A university laboratory studies how caterpillars escape. It needs a soft caterpillar robot that crawls on a flat floor and, on command, curls up and rolls away. The robot must be soft and light like the animal, so that forces on the laboratory's force plate can be compared.

It runs indoors on a smooth, clean, dry floor at room temperature. A run is a few minutes of crawling and one roll, followed by a rest. Power and control stay on the bench and reach the robot by a lead. The laboratory's camera follows near-infrared lamps on one flank. Its staff must be able to replace worn driving parts without cutting the body.

The maker is a small rubber-moulding workshop that works by hand. It has no budget for hard tooling. By house rule each moulding is made in the shape in which it stands, and flexes about one joint only.

| Need | Target or limit |
|---|---|
| Length along the body | 100 mm |
| Mass without lead | 7 g at most |
| Overall width, with the lead's exit | 40 mm at most |
| Crawl | 3 mm a stride or more |
| Driving time for a full curl | 0.15 s at most |
| Roll | 0.5 m/s and 200 mm or more |
| Bench supply | 30 V DC, 3 A |
| Bench socket | One row, 7 ways at 1.27 mm for 0.4 mm square pins, one way blocked |
| Lead | 400 mm or longer; survives a 1 N sideways snag |
| Lamps on one flank | 4 or more |
| Volume | 10 a year |
| Parts and labour | 600 euros each at most |

The designer's answer:

**Bending a rubber back into a wheel**

A 100 mm body closed into a ring is a wheel of 100/π, or 32 mm, on its bending line. Each half must therefore curl through 180 degrees, within 0.15 s, in a robot of 7 g. That decides the drive.

A 6 mm geared motor is some 20 mm long. In a half of 47 mm that is over 40% of the length, and it can't bend. Air chambers bend well, but their hoses would have to twist with every turn of the roll. I choose nickel-titanium tension coils in the belly. They shorten when current heats them, they bend with the body, and they need only thin wire. A stock coil of 0.62 mm diameter is rated at 0.3 N a strand and peaks at 0.39 N.

The body must be soft enough for that. I take Shore 10A platinum silicone, 10 mm wide and up to 7.3 mm high, with upright flanks under a half-elliptical back. With a plain belly the section would have a second moment of about 240 mm⁴ and would need over 1.5 N. So I cut the belly into wedge legs at a pitch of 4.7 mm, which leaves about 5 mm of solid back. I estimate 85 mm⁴ for the rear section. At a modulus of 0.24 MPa the rear half then needs 0.24 × 85 × π / 47 = 1.36 N mm. The coil rides 3.1 mm below the neutral fibre, so it must pull 0.44 N.

One strand at 0.3 N fails. I double each coil like a hairpin, from an anchor at mid-body round a yoke and back. Two strands give 0.6 N rated, or 1.85 N mm in the rear, and 0.78 N at peak. Both ends also finish at mid-body, so no coil lead has to run to nose or tail. At 0.3 MPa the need rises to 0.55 N, still inside the rating. Every mix therefore gets a test strip, which must show 0.2 to 0.3 MPa.

The rear coil is 103 mm long and is cut so that a straight body holds it at 1.85 times its close-wound length. Each strand can shorten by some 23 mm. The curl takes 3.1 × π = 9.7 mm, and I estimate 14 mm with the give of rubber and seats. The front has an arm of 2.7 mm. It is moulded already arched and has only 100 degrees left to curl, so it needs less than 0.4 N.

**Holding the coils in soft rubber**

A coil looped straight through the rubber would press on it with 0.78 / (4.6 × 0.62) = 0.27 MPa, about the rubber's own modulus. Yokes and anchor block bear on upright seats of 8 by 3 mm instead. Less channels and slit, 17.5 mm² carries the peak pull of 0.78 N at 0.045 MPa. A buttress backs each seat.

The anchor block holds four live terminals, so it must insulate. That rules out metal. A moulding tool would load ten robots a year with its whole cost, so the 600 euro aim settles it: block and yokes are printed in resin. The chest is cast round the block. A hoop on the block's top stands in the back, and 6.4 mm² of rubber runs through its eye, so the hold doesn't rest on primer alone.

Turned brass terminals are crimped on the coil ends and sit in the end walls of a window in the block. A silicone stopper closes the window from below. To change a coil, the user pulls the stopper, lifts out two terminals and crops them. The old coil draws the new one in.

**One head, two frictions**

In a crawl the head must slide forward when the body pushes it. In a roll it must not slip at all. A slick head with a friction of 0.15 gives 1.5 m/s² under the robot's own weight, and 0.5 m/s would take 85 mm of pushing. A head that is tacky all round would not slide forward in a crawl.

So the round face, of 3 mm radius, carries both. A PTFE shoe covers the 80 degrees on the belly side. A tacky silicone sole with a friction over 1.5 covers the other 100 degrees and runs on to the rear edge. The robot stands on the shoe until the head has tipped 13 degrees forward, and from there on the sole. The tail slides on PET, whose friction of 0.3 lies between the two. So in a crawl the sole holds while the tail is drawn up, and the tail holds while the head slides ahead on its shoe.

The head is 21 mm wide and the tail skids span 23.4 mm, so a body 10 mm wide doesn't fall over sideways. Both stay well inside the 40 mm.

**A lead that must not brake the roll**

Two turns of roll twist the lead by two turns. At 0.45 m/s a rolling hoop of 6.2 g carries m v², or 1.26 mJ. Six copper wires of 0.08 mm, 500 mm long, take under 0.2 mJ of it. Wire of 0.12 mm is five times as stiff in twist and would take most of it. Thin wire costs voltage: a pair has 3.4 ohms and the rear coil 21, so 1.2 A needs 29.3 V of the 30 V. Both coils together draw 2.4 A.

An aramid thread takes the pull. It is knotted and potted in the block, and a nylon sleeve outside the far flank spreads the bend. Each coil has a pair of wires and the lamps share a third, which fills six ways of the plug. The fifth in the row is left empty as the key.

Five infrared lamps stand on the near flank: one on the head, three 23.5 mm apart along the body and one at the tail foot. In series they take 6.5 V at 20 mA. Their leads lie in an open slit that ends at the bending line, where they hardly stretch.

**Casting and putting together**

I would rather cast the body straight in one shot. The house rules ask for the standing shape and one joint to a moulding, so it is cast arched, in four lengths out of one full-length mould. Chest and tail are cast first, against dams. Neck and waist are then cast on to their cured ends. The result is one piece of rubber without glue, and one hand-filled mould also serves the cost aim.

The head is cast on its shoe and then gets its sole. The tail foot is cast on the skids, one PET blank. Next the sleeve and tether go into the block, and the lamp string is laid in the slit. Yokes, head and foot follow. The coils are drawn through last and crimped, and then the stopper goes in.

**Against the targets**

- Length: met, 100 mm along the bending line.
- Mass: met, 6.2 g.
- Softness: not shown. The body is of Shore 10A rubber, but the laboratory must compare its stiffness with the animal's.
- Width: met, 32.1 mm from the head's lamp cover to the end of the sleeve.
- Crawl: to be tested. I estimate 4 to 6 mm a stride, but the rear stroke needs tuning, and the stride falls to 1 or 2 mm if a cold coil still pulls 0.04 N. That pull must be measured first, and the coils' cut length set by it.
- Run of a few minutes: open. The heat that coils and lead gather in it must be worked out, and the pauses between pulses set so that the coils cool.
- Driving time: to be tested. The rear fires 50 ms after the front for about 70 ms, or 0.12 s in all, but a full curl on these pulses is still to be shown.
- Roll speed: probably missed. I expect 0.35 to 0.5 m/s. Before release the laboratory must accept 0.35 m/s, or the coils and their drive must be changed to give the roll up to (0.5 / 0.35)² = 2 times the energy within 30 V, 3 A and 7 g. The model still lacks this change to the coils and their drive.
- Roll distance: to be tested. Estimates run from 185 to 240 mm on the lead, and a dusty sole shortens it. The low end misses the 200 mm. If the test does too, the coils and their drive must be changed as for the speed, even if the laboratory accepts 0.35 m/s.
- Supply and socket: the socket's row, pitch and pins are met, but the laboratory must still confirm that the fifth way is the blocked one. The current is met, at 2.4 A. The voltage is to be tested: the rear coil needs 29.3 V, which leaves only 0.7 V for the driver and for scatter in the coil's resistance. If that is too little, the lead must be cut to 400 mm, which frees 0.8 V.
- Lead: its length is met at 500 mm. The 1 N snag is to be tested; it shears the rubber at both ends of the hoop's eye with about 0.08 MPa.
- Lamps: met, five.
- Coil change without cutting: met.
- Volume: suited to ten a year by hand casting and printing.
- Cost: not costed. Parts and labour have yet to be added up against the 600 euros. The single body mould, the printed block and yokes and the stock coils serve it.

I accept some weak spots. The robot holds its stance only under power; cold, it sinks on to its rear legs. The coils can't straighten the cast arch, so it opens fully only by hand. The tether must be untwisted after each roll.

design.py (build123d, millimetres) builds the pieces and their assembly, and ends with product, the parts list, where each made piece names the folder of its shop programs. Its other words: bodies: what moves as one, the first standing still; joins: how the copies of a body hold; joints: a tree, each at 0 in the pose drawn; flexible: thin and springy; couples: gears, screws, belts and cables; rolls: how it runs on the floor; rocks: how it rocks; cables: drawn only; order: each copy with the way it comes from, and how far; show: about six seconds of the product at work; along: threaded on before the wire is fixed; beside: lies by the product; in_place: wound, tied or threaded where it sits; yearly: how many are made in a year; spec: the ratings, loads, sizes and flows of such a product; drives: what moves each axis; balances: it walks, flies, swims or balances.

FILE: design.py
"""A 100 mm silicone caterpillar that two shape memory coils curl into a wheel.

A station s is the distance along the bending line from the tip of the head; a height h is measured up from the leg tips.
In the frame of a station, X runs toward the tail, Y across the body and Z toward the back.
"""

import functools
import math

from build123d import *


LENGTH = 100
BEND_H = 4.2
HEAD_X = -44
HEAD_RISE = 78  # slope of the bending line at the tip of the head
ARCS = [(24, 65), (10, 22), (10, -1), (20, 10), (36, -12)]  # length, and degrees turned toward the belly

# The section: upright flanks under a half-elliptical back
WIDTH = 10
FLANK_H = 3
HEIGHTS = [(0, 5.5), (34, 7.3), (66, 7.3), (LENGTH, 6.8)]  # station, height of the back
TAIL_SLOPE = 22

# Wedge legs, counted from the one at mid-body
MID = 47.5
LEG_PITCH = 4.7
LEG_TIP = 2.2
LEG_TIP_R = 1
NOTCH_H = 2.6  # to the point of the vee
NOTCH_R = 0.3
LEGS = [MID + k * LEG_PITCH for k in range(-9, 11)]
ANCHOR = MID - LEG_PITCH  # the anchor block stands in place of this leg
FOOT = LEGS[-1]  # and the tail foot in place of the last

NOSE = 4
MARKER_PITCH = 5 * LEG_PITCH
SEAMS = [MID - MARKER_PITCH, MID, MID + MARKER_PITCH]
NECK, CHEST, WAIST, TAIL = SPANS = list(zip([NOSE, *SEAMS], [*SEAMS, LENGTH]))

# Two coil channels through the legs, and between them an open slit up to the bending line, in which the leads are laid
BORE_D = 1.5
COIL_H = 1.6
COIL_Y = 2
SLIT_W = 1
SLIT_END = FOOT + LEG_PITCH / 2
DAB_L = 2  # of the adhesive that tacks the leads in the slit, beside a marker
DAB_H = 1.6

# Nickel-titanium microcoil and its crimp terminal
COIL_D = 0.62
COIL_WIRE = 0.15
FLANGE_D = 2
FLANGE_T = 0.4
BARREL_D = BORE_D - 0.1
BARREL_L = 1.8
BARREL_CHAMFER = 0.1
TERMINAL_BORE = 0.65

# Each coil is doubled like a hairpin: from the anchor block along one channel, round a yoke, and back along the other.
# Block and yokes spread its pull over upright seats (0.045 MPa at peak), each backed by a buttress that fills half a notch
SEATS = [LEGS[0] + LEG_PITCH / 2, ANCHOR - LEG_PITCH / 2, ANCHOR + LEG_PITCH / 2, FOOT - LEG_PITCH / 2]
SEAT_W = 8
SEAT_H = 3
SEAT_T = 0.8  # of the wall that bears on a seat
BUTTRESS_L = 2
PLAY = 0.1
LEAD_IN = 0.3
YOKE_R = 2.4
YOKE_GROOVE = 0.9
YOKE_LIP = 0.6

# Clear anchor block, with a window in the belly that its cover shuts like a stopper
PAD_DEPTH = 2.6  # of the block, at the flanks
PAD_R = 1.5
WINDOW_L = LEG_PITCH - 2 * SEAT_T
WINDOW_W = 6.6
STOPPER_SQUEEZE = 0.5  # between the end walls; it grips in any window that the printer makes
STOPPER_FLOOR = 0.5  # under the terminals
STOPPER_RIB = 0.6  # stands round and behind their flanges
# The body is cast round the block. A hoop on its top stands in the back, and the rubber that runs through the hoop locks it there
HOOP_W = 8.4
HOOP_H = 3
HOOP_EYE_W = 6
HOOP_EYE_H = 1.6

# Hammer head. Its round face is tacky wherever the roll pivots on it; only its chin wears a slick shoe, on which it inches ahead
HEAD_W = 21
HEAD_H = 3.3  # height of its middle
HEAD_R = 2.8
HEAD_EDGE_R = 0.4
SOLE_R = 3
SOLE_T = 0.6
SOLE_W = 17
SOLE_ARC = 100  # from the chin to the back, along which it runs on to the head's rear edge
SHOE_ARC = 180 - SOLE_ARC
SHOE_T = 0.5
SHOE_LAP = 0.7  # along the belly side of the head
TONGUE_H = 4.1  # two tongues on the nose enter the groove in which the head marker's leads lie
TONGUE_T = 1
TONGUE_W = 2
TONGUE_L = 0.8
GROOVE_DEPTH = 2.2

# Infrared markers
MARKER_H = 2.6
HEAD_MARKER = 2.2
MARKERS = [*SEAMS, FOOT]
EMITTER_L = 2.5  # subminiature T-3/4 package
EMITTER_W = 2
EMITTER_T = 1.4
LENS_R = 0.95
LENS_H = 1.3
PIN_L = 0.35  # its two pins, cropped
PIN_W = 0.5
PIN_T = 0.15
JOINT_L = 3.5  # room for the solder joints on both pins
JOINT_W = 1.2
LEAD_ROOM = 0.3  # beside the emitter, for the lead of its further pin
LEAD_WAY = 0.6  # a groove from the pocket to the next notch, and through its root to the slit, clear of the coil
LEAD_WAY_H = 2.8
LEAD_WAY_DEPTH = 0.8
COVER_R = 1.8
COVER_SEAT = 0.4

# Clear tail foot
FOOT_L = 7.2
HEEL_R = 1.2

# Both tail skids are one thin, clear blank, which carries the foot and turns up at its toes and round its heel
SKID_T = 0.5
SKID_W = 1.6
SKID_OUT = 1  # straight, beyond the flank
SKID_R = 6
SKID_TURN = 55
SKID_X = 3.6  # behind the front of the foot
SKID_GAP = 6  # between the toes, for the yoke
TOE_X = 2.4
TOE_R = 1.2
TOE_TURN = 50
TOE_LIP = 0.6
HEEL_LIP = 0.8

# Leads and tether
LEAD_D = 0.08  # AWG 40: the roll twists the tether, and thicker wire would brake it
TETHER_D = 0.3  # six leads, twisted loosely round an aramid thread that takes the pull
TUG = 1  # N, as when the tether snags in a roll
TETHER_Z = 0.2  # above the coil channels
KNOT_D = 1.6  # the thread's knot and the leads are potted in a recess of the anchor block
KNOT_L = 0.9
THROAT_D = 0.8  # passes the tether, and leaves a shoulder for the knot and one for the sleeve
THROAT_L = 0.6
SLEEVE_D = 1.2  # nylon tubing, far stiffer than the leads: a sideways tug bends them to a radius of 2.5, and not round an edge
SLEEVE_BORE = 0.7
SLEEVE_IN = 3  # bonded in a boss on the far flank
SLEEVE_OUT = 12
SOCKET_D = 1.3
SOCKET_CHAMFER = 0.3
BOSS_D = 2.5
SLACK_Y = 72  # the tether is 500 mm long; it comes down to the floor here, and its slack lies in a hank until a run
HANK_X = -33
HANK_L = 25
HANK_R = 2.3
HANK_TURNS = 6

# Tether plug: a pin header of 1.27 mm pitch with 0.4 mm square pins, potted on the tether; the empty way is its key
PLUG_X = -38
PLUG_Y = 30
PLUG_PITCH = 1.27
PLUG_WAYS = ["front plus", "front minus", "rear plus", "rear minus", None, "emitters plus", "emitters minus"]
PLUG_BAR = 2.1
PLUG_BAR_L = 4
PLUG_PIN = 0.4
PLUG_OUT = 3
RELIEF_L = 4

# Each flexor bends its half from straight to half a wheel
CURL = 180
CURL_SECONDS = 0.1
FRONT_ARCH = 80  # of which the front has taken so much as it stands
REAR_SAG = 10  # the cold rear half sinks so far, until its legs lie on the floor
POLE_H = 2.6  # a length's far end swings about a pole between the bending line and the belly
NEUTRAL_H = {"front": 3.9, "rear": 4.25}  # the fibre that bending alone leaves unstrained
TAUT_H = COIL_H - (BORE_D - COIL_D) / 2  # a taut coil rides on the belly side of its channels
STRANDS = 2
COIL_RATED = 0.3  # N a strand; the coil is sold for 0.2 to 0.39
COIL_PEAK = 0.39
COIL_GRAMS = 0.00063  # a millimetre, as fitted

LOW = (Align.CENTER, Align.CENTER, Align.MIN)
HIGH = (Align.CENTER, Align.CENTER, Align.MAX)
AHEAD = (Align.MIN, Align.CENTER, Align.CENTER)
BEHIND = (Align.MAX, Align.CENTER, Align.CENTER)
ABOUT_FACE = Rot(0, 0, 180)
SIDES = (-COIL_Y, COIL_Y)


def on_line(s, h, y=0):
    """The frame at a station, from the tip of the head."""
    x, z, slope = 0, 0, HEAD_RISE
    for arc in ARCS:
        length, turn = arc
        run = s if arc is ARCS[-1] else min(s, length)
        turned = turn * run / length
        chord = 2 * run / math.radians(turned) * math.sin(math.radians(turned / 2)) if turned else run
        x += chord * math.cos(math.radians(slope - turned / 2))
        z += chord * math.sin(math.radians(slope - turned / 2))
        slope, s = slope - turned, s - run
    return Location((x, y, z), (0, -slope, 0)) * Pos(0, 0, h - BEND_H)


SOLE_X = SOLE_R - NOSE  # the sole's axis, from the head's bonded face
STANCE = Pos(HEAD_X, 0, SOLE_R - (on_line(NOSE, HEAD_H) * Pos(SOLE_X, 0, 0)).position.Z)  # the shoe rests on the floor


def station(s, h=0, y=0):
    return STANCE * on_line(s, h, y)


def height(s):
    (a, first), (b, second) = next(pair for pair in zip(HEIGHTS, HEIGHTS[1:]) if s <= pair[1][0])
    return first + (second - first) * (1 - math.cos(math.pi * (s - a) / (b - a))) / 2


def middle(span):
    return sum(span) / 2


def origin(span):
    """The own origin of a part of a coil: under its middle."""
    return station(middle(span))


def across(frame):
    """The plane square to a frame's X; its own x is the frame's Y."""
    return Plane(frame * Plane.YZ.location)


def side(frame):
    """A frame's XZ plane, seen from the markers' side."""
    return Plane(frame * Plane.XZ.location)


def fibre(own, first, last, h, y=0):
    """The arcs that run beside the bending line between two stations."""
    joints = [sum(length for length, _ in ARCS[:k]) for k in range(1, len(ARCS))]
    stops = [first, *[s for s in joints if first < s < last], last]
    return [Edge.make_three_point_arc(*[(own * station(s, h, y)).position for s in (a, (a + b) / 2, b)]) for a, b in zip(stops, stops[1:])]


BODY_PLACE = Pos(station(MID).position)
HEAD_PLACE = station(NOSE, HEAD_H)
ANCHOR_PLACE = station(ANCHOR, COIL_H)
# Seats, each with X into the channels: at the nose, before and behind the anchor block, and at the tail
SEAT_PLACES = [
    station(SEATS[0], COIL_H),
    ANCHOR_PLACE * Pos(-LEG_PITCH / 2, 0, 0) * ABOUT_FACE,
    ANCHOR_PLACE * Pos(LEG_PITCH / 2, 0, 0),
    station(SEATS[3], COIL_H) * ABOUT_FACE,
]
YOKE_PLACES = [SEAT_PLACES[0], SEAT_PLACES[3]]
# Terminals, each with its flange on a wall of the window: the front coil's near and far end, then the rear coil's
TERMINAL_PLACES = [Pos(0, y, 0) * seat * Pos(-SEAT_T, 0, 0) for seat in SEAT_PLACES[1:3] for y in SIDES]
TAIL_STEP = station(SEATS[3], COIL_H) * Pos(0, 0, SEAT_H / 2)
TAIL_END = station(LENGTH, COIL_H + SEAT_H / 2) * Rot(0, -TAIL_SLOPE, 0)
FOOT_GROOVE = TAIL_STEP * Pos((LEG_PITCH + JOINT_L - LEAD_WAY) / 2, 0, 0)
FOOT_PLACE = Pos(SEAT_PLACES[3].position.X, 0, 0)
# Markers from head to tail, each with Z out of the flank
MARKER_PLACES = [
    side(HEAD_PLACE * Pos(HEAD_MARKER - NOSE, -HEAD_W / 2, 0)).location * Rot(0, 0, -90),
    *[side(station(s, MARKER_H, COVER_SEAT - WIDTH / 2)).location for s in MARKERS],
]
TETHER_WAY = ANCHOR_PLACE * Pos(0, WINDOW_W / 2 + KNOT_L, TETHER_Z) * Rot(-90, 0, 0)  # on the floor of the knot's recess, with Z outward
BOSS_END = THROAT_L + SLEEVE_IN
PIVOT = (HEAD_PLACE * Pos(SOLE_X, 0, 0)).position
PLUG_PLACE = Pos(PLUG_X, PLUG_Y, PLUG_BAR / 2) * ABOUT_FACE
PLUG_PINS = {way: (k - (len(PLUG_WAYS) - 1) / 2) * PLUG_PITCH for k, way in enumerate(PLUG_WAYS) if way}


def dome(top, bottom):
    """The body's section between two heights."""
    half = WIDTH / 2
    with BuildSketch() as section:
        with BuildLine():
            Polyline((-half, FLANK_H), (-half, bottom), (half, bottom), (half, FLANK_H))
            EllipticalCenterArc((0, FLANK_H), half, top - FLANK_H, start_angle=0, arc_size=180)
        make_face()
    return section.face()


def belly(own):
    """The air under the legs, in side view."""
    def at(s, h, along=0):
        spot = (own * station(s, h) * Pos(along, 0, 0)).position
        return spot.X, spot.Z

    vees = [(at(a, 0, LEG_TIP / 2), at((a + b) / 2, NOTCH_H), at(b, 0, -LEG_TIP / 2)) for a, b in zip(LEGS, LEGS[1:])]
    front, rear = at(LEGS[0], 0, -LEG_PITCH), at(LEGS[-1], 0, 2 * LEG_PITCH)
    below = min(front[1], rear[1]) - NOTCH_H
    with BuildSketch() as air:
        Polygon(front, *[spot for vee in vees for spot in vee], rear, (rear[0], below), (front[0], below), align=None)
        fillet([air.vertices().sort_by_distance(spot)[0] for vee in vees for spot in vee[::2]], LEG_TIP_R)
        fillet([air.vertices().sort_by_distance(vee[1])[0] for vee in vees], NOTCH_R)
    return Plane.XZ * air.face()


def rod(path, diameter, bore=0):
    """A round section along a path."""
    with BuildPart() as bar:
        with BuildSketch(Plane(path @ 0, x_dir=(0, 1, 0), z_dir=path % 0)):
            Circle(diameter / 2)
            if bore:
                Circle(bore / 2, mode=Mode.SUBTRACT)
        sweep(path=path)
    return bar.part


def channels(own, first, last):
    return [rod(Wire(fibre(own, first, last, COIL_H, y)), BORE_D) for y in SIDES]


def slit(own, first, last, below=NOTCH_H, width=SLIT_W):
    roof, floor = fibre(own, first, last, BEND_H), fibre(own, first, last, -below)
    ends = [Edge.make_line(roof[0] @ 0, floor[0] @ 0), Edge.make_line(roof[-1] @ 1, floor[-1] @ 1)]
    with BuildPart() as room:
        extrude(Face(Wire([*roof, *floor, *ends])), width / 2, both=True)
    return room.part


def yoke_pocket(own):
    """In the first leg, open to the belly and hidden between its cheeks."""
    with BuildPart() as pocket:
        with Locations(own * SEAT_PLACES[0] * Pos(0, 0, SEAT_H / 2)):
            Box(LEG_PITCH, SEAT_W + PLAY, 2 * SEAT_H, align=(Align.MAX, Align.CENTER, Align.MAX))
    return pocket.part


def emitter_room():
    """The pocket of an emitter, with room for its solder joints and for one lead to pass beside it."""
    with BuildPart() as room:
        with BuildSketch():
            Rectangle(EMITTER_L, EMITTER_W)
            SlotOverall(JOINT_L, JOINT_W)
            with Locations((0, EMITTER_W / 2)):
                SlotOverall(EMITTER_L - 2 * LEAD_ROOM, 2 * LEAD_ROOM)
        extrude(amount=-EMITTER_T)
    return room.part


def marker_pocket(groove=False):
    """The seat of a cover, the pocket of its emitter, and the leads' groove toward the tail."""
    room = emitter_room()
    with BuildPart() as pocket:
        Cylinder(COVER_R, 2 * COVER_SEAT, align=LOW)
        add(room)
        if groove:
            with Locations((0, LEAD_WAY_H - MARKER_H, COVER_SEAT)):
                Box(LEG_PITCH / 2, LEAD_WAY, LEAD_WAY_DEPTH, align=(Align.MIN, Align.CENTER, Align.MAX))
    return pocket.part


def anchor_hoop():
    """In the frame of the anchor block. It bridges the slit, and ties the block's two sides together."""
    with BuildPart() as hoop:
        with BuildSketch(across(Pos(0, 0, SEAT_H / 2))):
            Ellipse(HOOP_W / 2, HOOP_H)
            Ellipse(HOOP_EYE_W / 2, HOOP_EYE_H, mode=Mode.SUBTRACT)
            split(bisect_by=Plane.ZX, keep=Keep.TOP)
        extrude(amount=LEG_PITCH / 2, both=True)
    return hoop.part


def anchor_gap(own):
    """The room of the anchor block and its hoop; the walls of the gap are the inner seats."""
    hoop = anchor_hoop()
    with BuildPart() as gap:
        with Locations((0, 0, SEAT_H / 2)):
            Box(LEG_PITCH, 2 * WIDTH, 2 * SEAT_H, align=HIGH)
        add(hoop)
    return own * ANCHOR_PLACE * gap.part


@functools.cache
def make_body(steps=32):
    """The whole body: domed back, wedge legs, buttresses, coil channels, slit and pockets. Its origin lies under its middle."""
    own, first, last = BODY_PLACE.inverse(), NOSE - 1, LENGTH + 1
    stations = [NOSE + (LENGTH - NOSE) * k / steps for k in range(steps + 1)]
    sections = [across(own * station(s)) * dome(height(s), -LEG_TIP_R) for s in stations]
    air, ways = belly(own), [*channels(own, first, last), slit(own, first, SLIT_END)]
    rooms = [yoke_pocket(own), anchor_gap(own), *[own * place * marker_pocket(s in SEAMS) for s, place in zip(MARKERS, MARKER_PLACES[1:])]]
    with BuildPart() as body:
        loft(sections)
        extrude(air, WIDTH, both=True, mode=Mode.SUBTRACT)
        with Locations(*[own * seat for seat in SEAT_PLACES]):
            Box(BUTTRESS_L, SEAT_W + PLAY, SEAT_H, align=AHEAD)
        with Locations(*[own * station(s + LEG_PITCH / 2, LEAD_WAY_H + LEAD_WAY / 2) for s in SEAMS]):
            Box(LEAD_WAY, WIDTH, 2 * LEAD_WAY, align=(Align.CENTER, Align.MAX, Align.MAX), mode=Mode.SUBTRACT)
        add(ways, mode=Mode.SUBTRACT)
        add(rooms, mode=Mode.SUBTRACT)
        with BuildSketch(across(own * station(NOSE, TONGUE_H))):
            with GridLocations(2 * COIL_Y, 0, 2, 1):
                Rectangle(TONGUE_W, TONGUE_T)
        extrude(amount=-TONGUE_L)
        # The step for the foot; its wall is the seat of the rear yoke
        with Locations(own * TAIL_STEP):
            Box(2 * FOOT_L, 2 * WIDTH, 2 * SEAT_H, align=(Align.MIN, Align.CENTER, Align.MAX), mode=Mode.SUBTRACT)
        split(bisect_by=across(own * TAIL_END), keep=Keep.BOTTOM)
    return body.part


def body_length(span):
    """The body between two stations."""
    body = make_body()
    with BuildPart() as length:
        add(body)
        for s, keep in zip(span, (Keep.TOP, Keep.BOTTOM)):
            if NOSE < s < LENGTH:
                split(bisect_by=across(BODY_PLACE.inverse() * station(s)), keep=keep)
    return length.part


def make_neck():
    return body_length(NECK)


def make_chest():
    return body_length(CHEST)


def make_waist():
    return body_length(WAIST)


def make_tail():
    return body_length(TAIL)


def hairpin(radius, reach):
    """The half turn round a yoke, in its frame, with both ends drawn on to x = reach."""
    x = -SEAT_T / 2
    with BuildLine() as turn:
        Line((reach, -radius), (x, -radius))
        ThreePointArc((x, -radius), (x - radius, 0), (x, radius))
        Line((x, radius), (reach, radius))
    return turn.wire()


def make_coil_yoke():
    """It bears on its seat at x = 0, and the coil turns in the groove round its boss."""
    groove = rod(hairpin(COIL_Y + (YOKE_GROOVE - COIL_D) / 2, SEAT_T), YOKE_GROOVE)
    with BuildPart() as yoke:
        with Locations((-SEAT_T / 2, 0, SEAT_H / 2)):
            Cylinder(YOKE_R, (SEAT_H + YOKE_GROOVE) / 2 + YOKE_LIP, align=HIGH)
        split(bisect_by=Plane.YZ, keep=Keep.BOTTOM)
        Box(SEAT_T, SEAT_W, SEAT_H, align=BEHIND)
        chamfer(yoke.faces().sort_by(Axis.Z)[-1].edges().filter_by(Axis.X), LEAD_IN)
        add(groove, mode=Mode.SUBTRACT)
    return yoke.part


def make_anchor_block():
    """Its origin lies between the coil channels. The terminals sit in the end walls of its window, and the tether leaves by a boss on the far wall."""
    hoop, way = anchor_hoop(), Plane(ANCHOR_PLACE.inverse() * TETHER_WAY)
    with BuildPart() as block:
        with Locations((0, 0, SEAT_H / 2)):
            Box(LEG_PITCH, WIDTH, PAD_DEPTH, align=HIGH)
        fillet(block.edges().filter_by(Axis.Y).group_by(Axis.Z)[0], PAD_R)
        Box(LEG_PITCH, SEAT_W + PLAY, SEAT_H)
        Box(WINDOW_L, WINDOW_W, SEAT_H, mode=Mode.SUBTRACT)
        # The slit and the coil channels run on through its end walls
        Box(LEG_PITCH, SLIT_W, SEAT_H, mode=Mode.SUBTRACT)
        with BuildSketch(Plane.YZ):
            with GridLocations(2 * COIL_Y, 0, 2, 1):
                Circle(BORE_D / 2)
        extrude(amount=LEG_PITCH / 2, both=True, mode=Mode.SUBTRACT)
        add(hoop)
        with Locations(way):
            Cylinder(BOSS_D / 2, BOSS_END, align=LOW)
            Cylinder(THROAT_D / 2, THROAT_L, align=LOW, mode=Mode.SUBTRACT)
            Cylinder(KNOT_D / 2, KNOT_L, align=HIGH, mode=Mode.SUBTRACT)
        with Locations(way.offset(BOSS_END)):
            CounterSinkHole(SOCKET_D / 2, SOCKET_D / 2 + SOCKET_CHAMFER, SLEEVE_IN, counter_sink_angle=90)
    return block.part


def make_anchor_cover():
    """A stopper for the block's window; squeezed between the end walls, it swells against the side walls.
    Its rib has a recess for each flange, and keeps the terminals in their holes while the coils are slack."""
    recess = (FLANGE_D + PLAY) / 2
    with BuildPart() as cover:
        with Locations((0, 0, -recess - STOPPER_FLOOR)):
            Box(WINDOW_L + STOPPER_SQUEEZE, WINDOW_W, STOPPER_FLOOR + STOPPER_RIB, align=LOW)
        chamfer(cover.faces().sort_by(Axis.Z)[-1].edges().filter_by(Axis.Y), LEAD_IN)
        for wall in (Plane.YZ, Plane.YZ.reverse()):
            with BuildSketch(wall.offset((WINDOW_L - PLAY) / 2 - FLANGE_T)):
                with GridLocations(2 * COIL_Y, 0, 2, 1):
                    Circle(recess)
            extrude(amount=WINDOW_L / 2, mode=Mode.SUBTRACT)
    return cover.part


def head_facing(way, thickness, arc, lap):
    """A layer on the head's round face, which starts along its back (1) or its belly side (-1)."""
    with BuildPart() as facing:
        with BuildSketch(Plane.YZ.offset(SOLE_X)) as strip:
            with Locations((0, way * (SOLE_R - thickness / 2))):
                Rectangle(SOLE_W, thickness)
        revolve(axis=Axis((SOLE_X, 0, 0), (0, -way, 0)), revolution_arc=arc)
        extrude(strip.sketch, lap)
    return facing.part


def make_tacky_sole():
    return head_facing(1, SOLE_T, SOLE_ARC, -SOLE_X)


def make_nose_shoe():
    return head_facing(-1, SHOE_T, SHOE_ARC, SHOE_LAP)


def head_pocket():
    return HEAD_PLACE.inverse() * MARKER_PLACES[0] * emitter_room()


def head_groove():
    """In the bonded face, from the marker's pocket to beyond the far tongue."""
    with BuildPart() as groove:
        with Locations((0, -HEAD_W / 2, TONGUE_H - HEAD_H)):
            Box(GROOVE_DEPTH, (HEAD_W + TONGUE_W + PLAY) / 2 + COIL_Y, TONGUE_T + PLAY, align=(Align.MAX, Align.MIN, Align.CENTER))
    return groove.part


def make_head():
    """Its origin is the middle of the face that is bonded to the nose."""
    rebates, hollows = [make_tacky_sole(), make_nose_shoe()], [head_pocket(), head_groove()]
    with BuildPart() as head:
        with BuildSketch(Plane.XZ):
            with BuildLine():
                Polyline((SOLE_X, HEAD_R), (0, HEAD_R), (0, -HEAD_R), (SOLE_X, -HEAD_R))
                ThreePointArc((SOLE_X, -HEAD_R), (SOLE_X - HEAD_R, 0), (SOLE_X, HEAD_R))
            make_face()
        extrude(amount=HEAD_W / 2, both=True)
        fillet(head.edges().filter_by(Plane.XZ).filter_by(Axis.Z, reverse=True), HEAD_EDGE_R)
        add(rebates, mode=Mode.SUBTRACT)
        add(hollows, mode=Mode.SUBTRACT)
    return head.part


def skid_arms():
    """In plan: each leaves the flank and sweeps back."""
    with BuildSketch() as arms:
        with BuildLine() as path:
            root = Line((SKID_X, (WIDTH + SKID_GAP) / 4), (SKID_X, WIDTH / 2 + SKID_OUT))
            JernArc(root @ 1, root % 1, SKID_R, -SKID_TURN)
        SlotArc(path.wire(), SKID_W)
        mirror(about=Plane.XZ)
    return arms.sketch


def make_tail_skids():
    """In the frame of the foot; the underside lies on the floor."""
    arms, heel = skid_arms(), FOOT_L - HEEL_R
    with BuildPart() as skids:
        with BuildSketch(Plane.XZ):
            with BuildLine() as underside:
                Line((TOE_X, 0), (heel, 0))
                for start, way, radius, turn, lip in ((TOE_X, -1, TOE_R, -TOE_TURN, TOE_LIP), (heel, 1, HEEL_R, 90, HEEL_LIP)):
                    bend = JernArc((start, 0), (way, 0), radius, turn)
                    PolarLine(bend @ 1, lip, direction=bend % 1)
                offset(amount=SKID_T, side=Side.LEFT)
            make_face()
        extrude(amount=WIDTH / 2, both=True)
        Box(2 * (SKID_X + SKID_W / 2), SKID_GAP, 2 * HEEL_R, mode=Mode.SUBTRACT)
        extrude(arms, SKID_T, dir=(0, 0, 1))
    return skids.part


def foot_rooms():
    """The room for the rear yoke, open to the floor, and the groove for the marker's leads behind it."""
    with BuildPart() as room:
        with Locations(FOOT_PLACE.inverse() * TAIL_STEP):
            Box(SEAT_T + PLAY, SEAT_W + PLAY, 2 * SEAT_H, align=(Align.MIN, Align.CENTER, Align.MAX))
            Box(SEAT_T + YOKE_R, 2 * YOKE_R + YOKE_GROOVE / 2, 2 * SEAT_H, align=(Align.MIN, Align.CENTER, Align.MAX))
        with Locations(FOOT_PLACE.inverse() * FOOT_GROOVE * Pos(0, SLIT_W / 2, 0)):
            Box(LEAD_WAY + PLAY, (WIDTH + SLIT_W - EMITTER_T) / 2, LEAD_WAY_DEPTH, align=(Align.CENTER, Align.MAX, Align.MAX))
    return room.part


def make_tail_foot():
    """Its origin is on the floor, under the seat of the rear yoke. The skids are sunk into it by half their thickness."""
    own, sunk = FOOT_PLACE.inverse(), SKID_T / 2
    pocket, skids, rooms = marker_pocket(), make_tail_skids(), foot_rooms()
    with BuildPart() as foot:
        with Locations((FOOT_L - sunk, 0, sunk)):
            Box(2 * FOOT_L, WIDTH, FOOT_L, align=(Align.MAX, Align.CENTER, Align.MIN))
        split(bisect_by=Plane(own * TAIL_STEP), keep=Keep.BOTTOM)
        split(bisect_by=across(own * TAIL_STEP), keep=Keep.TOP)
        toe, heel = foot.edges().filter_by(Axis.Y).group_by(Axis.Z)[0].sort_by(Axis.X)
        fillet(toe, PAD_R)
        fillet(foot.edges().sort_by_distance(heel.center())[0], HEEL_R - sunk)
        add([rooms, skids], mode=Mode.SUBTRACT)
        with Locations(own * MARKER_PLACES[-1]):
            add(pocket, mode=Mode.SUBTRACT)
    return foot.part


def make_coil_terminal():
    """The flange bears on z = 0; the barrel is crimped on the coil and passes through the block's wall."""
    with BuildPart() as terminal:
        Cylinder(FLANGE_D / 2, FLANGE_T, align=HIGH)
        Cylinder(BARREL_D / 2, BARREL_L, align=LOW)
        chamfer(terminal.edges().sort_by(Axis.Z)[-1], BARREL_CHAMFER)
        Hole(TERMINAL_BORE / 2)
    return terminal.part


def lens():
    with BuildPart() as bulb:
        Cylinder(LENS_R, LENS_H - LENS_R, align=LOW)
        with Locations((0, 0, LENS_H - LENS_R)):
            Sphere(LENS_R, arc_size1=0, align=LOW)
    return bulb.part


def make_emitter():
    """Its origin is the foot of the lens."""
    bulb = lens()
    with BuildPart() as emitter:
        Box(EMITTER_L, EMITTER_W, EMITTER_T, align=HIGH)
        with Locations((0, 0, -EMITTER_T / 2)):
            Box(EMITTER_L + 2 * PIN_L, PIN_W, PIN_T)
        add(bulb)
    return emitter.part


def make_emitter_cover():
    bulb = lens()
    with BuildPart() as cover:
        Sphere(COVER_R, arc_size1=0, align=LOW)
        add(bulb, mode=Mode.SUBTRACT)
    return cover.part


def make_lead_dab():
    with BuildPart() as dab:
        Box(DAB_L, SLIT_W, DAB_H, align=HIGH)
    return dab.part


def make_tether_knot():
    with BuildPart() as knot:
        Cylinder(KNOT_D / 2, KNOT_L, align=HIGH)
    return knot.part


def make_tether_sleeve():
    with BuildPart() as sleeve:
        Cylinder(SLEEVE_D / 2, SLEEVE_IN + SLEEVE_OUT, align=LOW)
        Hole(SLEEVE_BORE / 2)
    return sleeve.part


def make_tether_plug():
    """Its origin is the root of the pins."""
    half = len(PLUG_WAYS) * PLUG_PITCH / 2
    flank = [(PLUG_BAR / 2, -PLUG_BAR_L - RELIEF_L), (half, -PLUG_BAR_L), (half, 0)]
    with BuildPart() as plug:
        with BuildSketch():
            Polygon(*flank, *[(-x, y) for x, y in reversed(flank)], align=None)
        extrude(amount=PLUG_BAR / 2, both=True)
        with Locations(*[(x, 0, 0) for x in PLUG_PINS.values()]):
            Box(PLUG_PIN, PLUG_OUT, PLUG_PIN, align=(Align.CENTER, Align.MIN, Align.CENTER))
    return plug.part


# Each coil is one bought length, cut so that a straight body would hold it at 1.85 times its close-wound length, under its limit of twice.
COIL_SPANS = {
    "Front coil nose end": (SEATS[0], middle(NECK)),
    "Front coil middle": (middle(NECK), middle(CHEST)),
    "Front coil inner end": (middle(CHEST), SEATS[1] + SEAT_T + FLANGE_T),
    "Rear coil inner end": (SEATS[2] - SEAT_T - FLANGE_T, middle(WAIST)),
    "Rear coil middle": (middle(WAIST), middle(TAIL)),
    "Rear coil tail end": (middle(TAIL), SEATS[3]),
}
COIL_TURNS = {"Front coil nose end": YOKE_PLACES[0], "Rear coil tail end": YOKE_PLACES[1]}


def coil_path(name):
    """One strand, or both with their turn round a yoke."""
    span = COIL_SPANS[name]
    own = origin(span).inverse()
    if name not in COIL_TURNS:
        return Wire(fibre(own, *span, COIL_H))
    turn = own * COIL_TURNS[name] * hairpin(COIL_Y, 0)
    return Wire([*fibre(own, *span, COIL_H, -COIL_Y), *turn.edges(), *fibre(own, *span, COIL_H, COIL_Y)])


def make_coil(name):
    return rod(coil_path(name), COIL_D, COIL_D - 2 * COIL_WIRE)

if __name__ == "__main__":
    terminal, yoke, emitter, cover, dab = make_coil_terminal(), make_coil_yoke(), make_emitter(), make_emitter_cover(), make_lead_dab()
    coils = {name: origin(span) * make_coil(name) for name, span in COIL_SPANS.items()}
    assembly = Compound(children=[
        BODY_PLACE * make_neck(),  # Neck-1
        BODY_PLACE * make_chest(),  # Chest-1
        BODY_PLACE * make_waist(),  # Waist-1
        BODY_PLACE * make_tail(),  # Tail-1
        HEAD_PLACE * make_head(),  # Head-1
        HEAD_PLACE * make_tacky_sole(),  # Tacky sole-1
        HEAD_PLACE * make_nose_shoe(),  # Nose shoe-1
        ANCHOR_PLACE * make_anchor_block(),  # Anchor block-1
        ANCHOR_PLACE * make_anchor_cover(),  # Anchor cover-1
        FOOT_PLACE * make_tail_foot(),  # Tail foot-1
        FOOT_PLACE * make_tail_skids(),  # Tail skids-1
        *[place * yoke for place in YOKE_PLACES],  # Coil yoke
        coils["Front coil nose end"],  # Front coil nose end-1
        *[Pos(0, y, 0) * coils["Front coil middle"] for y in SIDES],  # Front coil middle
        *[Pos(0, y, 0) * coils["Front coil inner end"] for y in SIDES],  # Front coil inner end
        *[Pos(0, y, 0) * coils["Rear coil inner end"] for y in SIDES],  # Rear coil inner end
        *[Pos(0, y, 0) * coils["Rear coil middle"] for y in SIDES],  # Rear coil middle
        coils["Rear coil tail end"],  # Rear coil tail end-1
        *[across(place).location * terminal for place in TERMINAL_PLACES],  # Coil terminal
        *[place * emitter for place in MARKER_PLACES],  # Emitter
        *[place * cover for place in MARKER_PLACES],  # Emitter cover
        TETHER_WAY * make_tether_knot(),  # Tether knot-1
        TETHER_WAY * Pos(0, 0, THROAT_L) * make_tether_sleeve(),  # Tether sleeve-1
        *[station(s, BEND_H) * dab for s in SEAMS],  # Lead dab
        PLUG_PLACE * make_tether_plug(),  # Tether plug-1
    ])


# The links from head to tail; each length of the body flexes between two of them
LINKS = ["head", "fore", "mid", "aft", "tail"]
LENGTHS = ["Neck-1", "Chest-1", "Waist-1", "Tail-1"]
COILS = {name: [f"{name}-{k + 1}" for k in range(1 if name in COIL_TURNS else STRANDS)] for name in COIL_SPANS}
NOSE_TURN, FRONT_MIDDLE, FRONT_ENDS, REAR_ENDS, REAR_MIDDLE, TAIL_TURN = COILS.values()
DABS = [f"Lead dab-{k + 1}" for k in range(len(SEAMS))]
TERMINALS = [f"Coil terminal-{k + 1}" for k in range(len(TERMINAL_PLACES))]


def pole(span):
    return station(middle(span), POLE_H).position


def flexure(name, k, first, last):
    """The hinge of the k-th length, which takes half of its flexor's curl."""
    return {"name": name, "type": "hinge", "on": LINKS[k], "moves": LINKS[k + 1], "at": pole(SPANS[k]),
            "axis": [0, 1, 0], "range": [first / 2, last / 2], "flexes": LENGTHS[k]}


def drive(half, parts):
    """Both strands pull on their arm at both hinges, which turn together: for each radian they shorten by twice that arm."""
    lever = STRANDS * 2 * (NEUTRAL_H[half] - TAUT_H) / 1000
    return {"joint": f"{half} flexor", "by": parts, "rated": COIL_RATED * lever, "peak": COIL_PEAK * lever, "speed": CURL / 2 / CURL_SECONDS}


def via(link, frame, at=(0, 0, 0), way=(1, 0, 0)):
    """A point of a lead and its direction there, both given in a frame."""
    spot = (frame * Pos(at)).position
    return [link, spot, ((frame * Pos(at) * Pos(way)).position - spot).normalized()]


def backward(spots):
    return [[link, spot, -way] for link, spot, way in reversed(spots)]


def along(first, last, y, h):
    """Points between two stations, beside the bending line."""
    shares = [(k, share, span[0] + (span[1] - span[0]) * share) for k, span in enumerate(SPANS) for share in (0.1, 0.3, 0.7, 0.9)]
    spots = [via(LINKS[k + (share > 0.5)], station(s, h, y)) for k, share, s in shares if min(first, last) + 1 < s < max(first, last) - 1]
    return spots if first < last else backward(spots)


def from_knot(x):
    return via("mid", TETHER_WAY, (x, 0, -KNOT_L / 2), (0, 0, -1))


def to_terminal(k):
    """A lead from the knot, soldered to the back of the k-th terminal's flange."""
    way = Plane(TERMINAL_PLACES[k]).x_dir.X
    return [from_knot(math.copysign(LEAD_D, way)), via("mid", ANCHOR_PLACE, (math.copysign(LEAD_IN, way), SIDES[k % 2] / 2, FLANGE_D / 2), (0, -1, 0)),
            via("mid", TERMINAL_PLACES[k], (-FLANGE_T - LEAD_D / 2, 0, FLANGE_D / 3), (0, 0, -1))]


def to_slit(way):
    """A lead from the knot up into the slit, toward the head (-1) or the tail (1)."""
    return [from_knot(0), via("mid", ANCHOR_PLACE, (0, SLIT_W / 4, SEAT_H / 2), (0, 0, 1)),
            via("mid", station(ANCHOR + way * SLIT_W, LEAD_H, SLIT_W / 4), way=(way, 0, 0))]


def to_emitter(k, pin):
    """A lead's last points, from the slit to the further (-1) or nearer (1) pin of the k-th marker."""
    link, place, lane = LINKS[k], MARKER_PLACES[k], pin * LEAD_D / 2
    if k == 0:
        groove = HEAD_PLACE * Pos(-TONGUE_L - LEAD_IN + lane, 0, TONGUE_H - HEAD_H - LEAD_IN)
        way = [via(link, groove, (0, y, 0), (0, -1, 0)) for y in (-SLIT_W, EMITTER_T + LEAD_IN - HEAD_W / 2)]
    else:
        on_foot = MARKERS[k - 1] == FOOT
        notch = FOOT_GROOVE * Pos(0, 0, -LEAD_WAY / 2) if on_foot else station(MARKERS[k - 1] + LEG_PITCH / 2, LEAD_WAY_H)
        way = [via(link, notch, (lane, 0, LEAD_WAY), (0, 0, -1)), via(link, notch, (lane, -SLIT_W, 0), (0, -1, 0)),
               via(link, notch, (lane, LEAD_WAY_DEPTH * (1 + on_foot) - WIDTH / 2, 0), (0, -1, 0))]
    beside = [via(link, place, (0, (EMITTER_W + LEAD_ROOM) / 2, -LEAD_IN), (-1, 0, 0))] if pin < 0 else []
    return [*way, *beside, via(link, place, (pin * (EMITTER_L + PIN_L) / 2, 0, (PIN_T + LEAD_D - EMITTER_T) / 2), (0, 0, -1))]


def lead(*spots):
    return {"d": LEAD_D, "finish": "copper", "through": list(spots)}


def pull(k, link):
    """The line of pull of the front (0) or rear (1) coil, from terminal to terminal."""
    near, far = ([via("mid", place), *along(SEATS[1 + k], SEATS[3 * k], y, COIL_H), via(link, Pos(0, y, 0) * YOKE_PLACES[k], way=(-1, 0, 0))]
                 for place, y in zip(TERMINAL_PLACES[2 * k:], SIDES))
    return {"d": COIL_WIRE, "finish": "blackened steel", "through": [*near, [link, (YOKE_PLACES[k] * Pos(-SEAT_T / 2 - COIL_Y, 0, 0)).position, Vector(0, 1, 0)], *backward(far)]}


def tether():
    """From the knot, through the sleeve, down to the floor, round the hank and into the plug."""
    floor = Pos(0, 0, TETHER_D / 2)
    spots = [via("mid", TETHER_WAY, (0, 0, z), (0, 0, 1)) for z in (-KNOT_L / 2, BOSS_END + SLEEVE_OUT)]
    spots += [via("head", floor, (TETHER_WAY.position.X, SLACK_Y - 4 * HANK_R, 0), (0, 1, 0)),
              via("head", floor, ((TETHER_WAY.position.X + HANK_X) / 2, SLACK_Y + 2 * HANK_R, 0), (-1, 0, 0))]
    for k in range(HANK_TURNS):
        turn = floor * Pos(HANK_X, SLACK_Y - HANK_R, k // 2 * TETHER_D)
        radius = HANK_R + k % 2 * TETHER_D
        spots += [via("head", turn, (x, y, 0), (0, x, 0)) for x, y in ((-radius, 0), (-radius, -HANK_L), (radius, -HANK_L), (radius, 0))]
    spots += [via("head", turn, (-HANK_R, 0, TETHER_D), (0, -1, 0)), via("head", PLUG_PLACE, (0, -PLUG_BAR_L - RELIEF_L, 0), (0, 1, 0))]
    return {"d": TETHER_D, "finish": "copper", "through": spots}


def to_skids(front, rear):
    """From the axis of the round head to the skids' tips, with both flexors' hinges turned."""
    tip = (FOOT_PLACE * Pos(SKID_X + SKID_R * (1 - math.cos(math.radians(SKID_TURN))) + SKID_W / 2, 0, 0)).position
    for span, angle in zip(SPANS[::-1], (rear, rear, front, front)):
        tip = pole(span) + (tip - pole(span)).rotate(Axis.Y, angle)
    return tip - PIVOT


def on_skids(front, rear):
    """The head's tilt at which the skids' tips rest on the floor."""
    reach = to_skids(front, rear)
    return -math.degrees(math.asin(SOLE_R / reach.length) + math.atan2(reach.Z, reach.X))


def performance(steps):
    """The show. On its sole the head only rolls over; on its shoe it slides as far as the body pushes it from the skids."""
    moves, slid, last, last_tilt = [], 0, (0, 0), 0
    for front, rear, seconds, *thrown in steps:
        tilt = thrown[0] if thrown else on_skids(front, rear)
        if (tilt + last_tilt) / 2 < SOLE_TILT:
            slid += to_skids(front, rear).length - to_skids(*last).length - SOLE_R * math.radians(tilt - last_tilt)
        moves.append({"move": {"front flexor": front, "rear flexor": rear, "rock": round(tilt), "roll": round(slid, 1)}, "seconds": seconds})
        last, last_tilt = (front, rear), tilt
    return moves


# The head stands on its shoe until it has tipped 13 degrees forward, and from there to the end of the pivot on its sole
SOLE_TILT = SHOE_ARC + HEAD_PLACE.orientation.Y
# A step is the front flexor, the rear flexor and seconds; then the head's tilt, if the skids have left the floor
ON_SOLE = (8, 0, 0.3)  # the front tips the head on to its sole
INCHING = [  # a stride of 6 mm
    ON_SOLE,
    (10, 24, 0.4),  # the sole sticks, and the rear draws the skids up
    (-1, 24, 0.3),  # the front lets go, until the shoe comes down
    (0, 0, 0.4),  # the skids hold; the rear lets go and pushes the head ahead
]
LAUNCH = [
    ON_SOLE,
    (10, 0, 0.2),  # the crouch
    (30, 0, 0.3),  # the front fires first
    (38, 45, 0.3, 100),  # the rear throws the body over the head
    (40, 88, 0.4, 116),
    (42, 90, 0.7, 124),
    (20, 45, 0.5, 62),  # both cool
    ON_SOLE,
    (0, 0, 0.2),
]
LEAD_H = BEND_H - 2 * LEAD_D
LEAD_STATIONS = [NOSE, *[s + LEG_PITCH / 2 for s in MARKERS]]  # where the markers' leads leave the slit
GREEN = {"material": "silicone", "finish": "#04c272 rubber"}  # platinum cure, dyed, Shore 10A; a test strip of each mix must show a modulus of 0.2 to 0.3 MPa
CLEAR = {"material": "silicone", "finish": "clear"}  # platinum cure, Shore 30A
RESIN = {"material": "resin", "finish": "clear"}  # a grade for 120 C
COIL = {"material": "nickel-titanium", "finish": "blackened steel", "flexible": True}
COIL_NAME = "shape memory coil actuator, BioMetal Helix BMX150, 0.62 mm, 300 mA steady, {} length"

product = {
    "name": "Soft rolling caterpillar robot",
    "yearly": 10,
    "pieces": {
        "Neck": {"folder": "neck", **GREEN},
        "Chest": {"folder": "chest", **GREEN},
        "Waist": {"folder": "waist", **GREEN},
        "Tail": {"folder": "tail", **GREEN},
        "Head": {"folder": "head", **CLEAR},
        "Tacky sole": {"folder": "tacky_sole", **CLEAR},  # Shore 10A, mixed one to one with tack additive; friction over 1.5
        "Nose shoe": {"folder": "nose_shoe", "material": "PTFE", "finish": "white plastic"},  # etched on the inside and primed; friction 0.1 to 0.15
        "Anchor block": {"folder": "anchor_block", **RESIN},  # primed where the rubber meets it
        "Anchor cover": {"folder": "anchor_cover", **CLEAR},
        "Coil yoke": {"folder": "coil_yoke", **RESIN},
        "Tail foot": {"folder": "tail_foot", **CLEAR},
        "Emitter cover": {"folder": "emitter_cover", **CLEAR},
        "Tail skids": {"folder": "tail_skid", "material": "PET", "finish": "clear", "flexible": True},  # primed on top; friction 0.3
        "Coil terminal": {"folder": "coil_terminal", "material": "brass C260", "finish": "brass"},
        **{name: {"bought": COIL_NAME.format(name.split()[0].lower()), "grams": round(coil_path(name).length * COIL_GRAMS, 4), **COIL} for name in COIL_SPANS},
        "Emitter": {"bought": "subminiature infrared LED, T-3/4, 2.5 x 2 x 2.7 mm, 880 nm, 1.3 V 20 mA", "material": "epoxy", "finish": "#fbe6f6 plastic", "grams": 0.012},
        "Lead dab": {"bought": "silicone adhesive, a dab", "material": "silicone", "finish": "clear", "grams": 0.003},
        "Tether knot": {"bought": "knot in the tether's aramid thread, potted in a drop of epoxy", "material": "epoxy", "finish": "clear", "grams": 0.002},
        "Tether sleeve": {"bought": "flexible nylon 12 tubing 1.2 x 0.7", "material": "PA12", "finish": "clear", "flexible": True, "grams": 0.012},
        "Tether plug": {"bought": "DC supply plug, 30 V 3 A: straight pin header 1x7, 1.27 mm pitch, one way empty, potted on the tether and its thread",
                        "material": "PBT-GF30", "finish": "black plastic", "grams": 0.2},
    },
    "bodies": {
        "head": ["Head-1", "Tacky sole-1", "Nose shoe-1", "Coil yoke-1", *NOSE_TURN, "Emitter-1", "Emitter cover-1"],
        "fore": ["Neck-1", *FRONT_MIDDLE, "Emitter-2", "Emitter cover-2", DABS[0]],
        "mid": ["Chest-1", "Anchor block-1", "Anchor cover-1", *TERMINALS, *FRONT_ENDS, *REAR_ENDS, "Emitter-3", "Emitter cover-3", DABS[1],
                "Tether knot-1", "Tether sleeve-1"],
        "aft": ["Waist-1", *REAR_MIDDLE, "Emitter-4", "Emitter cover-4", DABS[2]],
        "tail": ["Tail-1", "Tail foot-1", "Tail skids-1", "Coil yoke-2", *TAIL_TURN, "Emitter-5", "Emitter cover-5"],
    },
    "beside": ["Tether plug-1"],
    # Silicone is bonded to silicone with silicone adhesive, and sleeve and knot to the block with epoxy. No glue touches a coil:
    # the stretched coil holds its yoke on the seat. The tether's pull goes from its thread to the knot, the block, the hoop and the back.
    # With the anchor cover pulled, a coil can be cropped and crimped anew, or changed; both yokes are open to the belly.
    # A cover at a seam is bonded to both lengths and listed with the front one
    "joins": [
        ["Chest-1", "Anchor block-1", "overmould"], ["Neck-1", "Chest-1", "overmould"], ["Waist-1", "Chest-1", "overmould"], ["Waist-1", "Tail-1", "overmould"],
        *[[dab, length, "glue"] for k, dab in enumerate(DABS) for length in LENGTHS[k:k + 2]],
        ["Head-1", "Neck-1", "glue"], ["Tail foot-1", "Tail-1", "glue"],
        ["Anchor cover-1", "Anchor block-1", "press"],
        ["Tether sleeve-1", "Anchor block-1", "glue"], ["Tether knot-1", "Anchor block-1", "glue"],
        *[[f"Emitter cover-{k + 1}", on, "glue"] for k, on in enumerate(["Head-1", *LENGTHS])],
        *[[f"Emitter cover-{k + 1}", f"Emitter-{k + 1}", "overmould"] for k in range(len(MARKER_PLACES))],
        ["Head-1", "Nose shoe-1", "overmould"], ["Tacky sole-1", "Head-1", "overmould"], ["Tail foot-1", "Tail skids-1", "overmould"],
        *[[terminal, end, "crimp"] for terminal, end in zip(TERMINALS, FRONT_ENDS + REAR_ENDS)],
    ],
    # The coils hold the stance as drawn, the front with 0.09 N and the rear with 0.13. Cold, the robot sinks on to its rear legs,
    # and its weight opens the front by 28 degrees. A coil only pulls, so the cast arch opens further only by hand
    "joints": [
        flexure("front flexor", 0, -FRONT_ARCH, CURL - FRONT_ARCH), flexure("chest", 1, -FRONT_ARCH, CURL - FRONT_ARCH),
        flexure("rear flexor", 2, -REAR_SAG, CURL), flexure("rump", 3, -REAR_SAG, CURL),
    ],
    # One coil pulls at both hinges of a half. They share its stroke evenly here; the thinner neck takes nearer 60% of it
    "couples": [
        {"follows": "chest", "drive": "front flexor", "ratio": 1, "between": [TERMINALS[0], FRONT_MIDDLE[0]], "cable": True},
        {"follows": "rump", "drive": "rear flexor", "ratio": 1, "between": ["Coil yoke-2", REAR_MIDDLE[0]], "cable": True},
    ],
    # The rear half (0.24 MPa, second moment 85 mm4, arm 3.1 mm) curls through 180 degrees on 0.44 N, which is 0.22 N a strand.
    # That takes 14 of its 23 mm of stroke, with the give of rubber and seats; the front takes less
    "drives": [drive("front", [NOSE_TURN[0], FRONT_MIDDLE[0]]), drive("rear", [REAR_ENDS[0], REAR_MIDDLE[0]])],
    # The roll starts as a pivot over the tacky sole, and leaves it at 0.45 to 0.5 m/s with 0.6 N in each coil.
    "rocks": {"axis": [0, -1, 0], "centre": PIVOT, "range": [0, 130]},
    "rolls": {"along": [-1, 0, 0], "wheels": []},  # it has no wheels, and inches or rolls head first on its own body
    "balances": True,  # it lifts its tail as it moves, and stands on head and skids only while its coils pull
    # The 30 V supply and the driver stand on the bench, with fuse, cut-off switch and pulse time limit, and reach the robot at the plug.
    # Each coil (front 15 ohms, rear 21) has a current-limited MOSFET: plus -> near terminal -> coil, out and back -> far terminal -> MOSFET.
    # It inches on bursts of five 400 mA pulses of 0.125 s, the front leading by a quarter of a stride. For a roll such pulses first crouch it,
    # with the head tipped 15 degrees, on its sole. Each coil then takes one pulse of 1.2 A, the rear 50 ms after the front, and a cooling pause.
    # That pulse is timed for each coil, about 0.07 s, so that the front shortens by 7.5 mm and the rear by 14, within the force that they are sold for.
    # Markers, 20 mA by 1200 ohms on the bench: plus -> five emitters in series from head to tail -> minus.
    # There are no brakes, encoders or sensors. The enamelled copper leads lie in slack waves, tacked in the slit at each seam,
    # and the terminals' leads have a spare loop in the block's window; they are drawn straight
    "cables": [
        pull(0, "head"),
        pull(1, "tail"),
        tether(),
        *[lead(*to_terminal(k)) for k in range(len(TERMINALS))],
        lead(*to_slit(-1), *along(ANCHOR - SLIT_W, NOSE, SLIT_W / 4, LEAD_H), *to_emitter(0, -1)),
        *[lead(*backward(to_emitter(k, 1)), *along(*LEAD_STATIONS[k:k + 2], -SLIT_W / 4, LEAD_H), *to_emitter(k + 1, -1)) for k in range(len(MARKERS))],
        lead(*to_slit(1), *along(ANCHOR + SLIT_W, LEAD_STATIONS[-1], SLIT_W / 4, LEAD_H), *to_emitter(len(MARKERS), 1)),
    ],
    # The tether is threaded through sleeve and throat, knotted outside the window, drawn back into its recess and potted.
    # The markers are soldered into a string on a jig and tried; the string is then laid in the open slit, notches and grooves.
    # The coils go in last. Each terminal is soldered to its lead, and crimped on by four indents with the coil stretched out of the block's window
    "order": [
        {"put": ["Anchor block-1"]},
        {"put": ["Chest-1"], "from": Plane(ANCHOR_PLACE).z_dir, "travel": 6},
        {"put": ["Tail-1"], "from": [0, 0, 1], "travel": 6},
        {"put": ["Neck-1", "Waist-1"], "from": [0, 0, 1], "travel": 12},
        {"put": ["Tether sleeve-1"], "from": [0, 1, 0], "travel": 6},
        {"put": ["Tether knot-1"], "in_place": "poured"},
        *[{"group": f"marker {k}", "steps": [{"put": [f"Emitter-{k}"]}, {"put": [f"Emitter cover-{k}"], "in_place": "poured"}]} for k in range(1, len(MARKER_PLACES) + 1)],
        *[{"put": [f"@marker {k}"], "from": [0, -1, 0], "travel": 6} for k in range(2, len(MARKER_PLACES) + 1)],
        {"put": DABS, "in_place": "poured"},
        *[{"put": [f"Coil yoke-{k + 1}"], "from": -Plane(place).z_dir, "travel": 6} for k, place in enumerate(YOKE_PLACES)],
        {"group": "head", "steps": [{"put": ["Nose shoe-1"]}, {"put": ["Head-1"], "in_place": "poured"}, {"put": ["Tacky sole-1"], "in_place": "poured"},
                                    {"put": ["@marker 1"], "from": [0, -1, 0], "travel": 6}]},
        {"put": ["@head"], "from": -Plane(HEAD_PLACE).x_dir, "travel": 6},
        {"group": "foot", "steps": [{"put": ["Tail skids-1"]}, {"put": ["Tail foot-1"], "in_place": "poured"}]},
        {"put": ["@foot"], "from": -Plane(TAIL_STEP).z_dir, "travel": 6},
        {"put": NOSE_TURN + FRONT_MIDDLE + FRONT_ENDS, "in_place": "threaded"},
        {"put": REAR_ENDS + REAR_MIDDLE + TAIL_TURN, "in_place": "threaded"},
        *[{"put": [terminal], "path": [Plane(place).x_dir * -(BARREL_L + PLAY), Plane(place).z_dir * -6]} for terminal, place in zip(TERMINALS, TERMINAL_PLACES)],
        {"put": ["Anchor cover-1"], "from": -Plane(ANCHOR_PLACE).z_dir, "travel": 6},
        {"put": ["Tether plug-1"], "from": [0, 0, 1], "travel": 6},
    ],
    "show": [{"light": True, "seconds": 0.1}, *performance(2 * INCHING + LAUNCH)],
    "spec": {
        "grams": 6.2,  # without the tether
        "volts": 30,
        "loads": [*[{"on": terminal, "newtons": COIL_PEAK, "way": Plane(place).x_dir, "at": place.position} for terminal, place in zip(TERMINALS, TERMINAL_PLACES)],
                  *[{"on": f"Coil yoke-{k + 1}", "newtons": STRANDS * COIL_PEAK, "way": Plane(place).x_dir, "at": place.position} for k, place in enumerate(YOKE_PLACES)],
                  {"on": "Anchor block-1", "newtons": TUG, "way": [0, 1, 0], "at": TETHER_WAY.position}],
    },
}
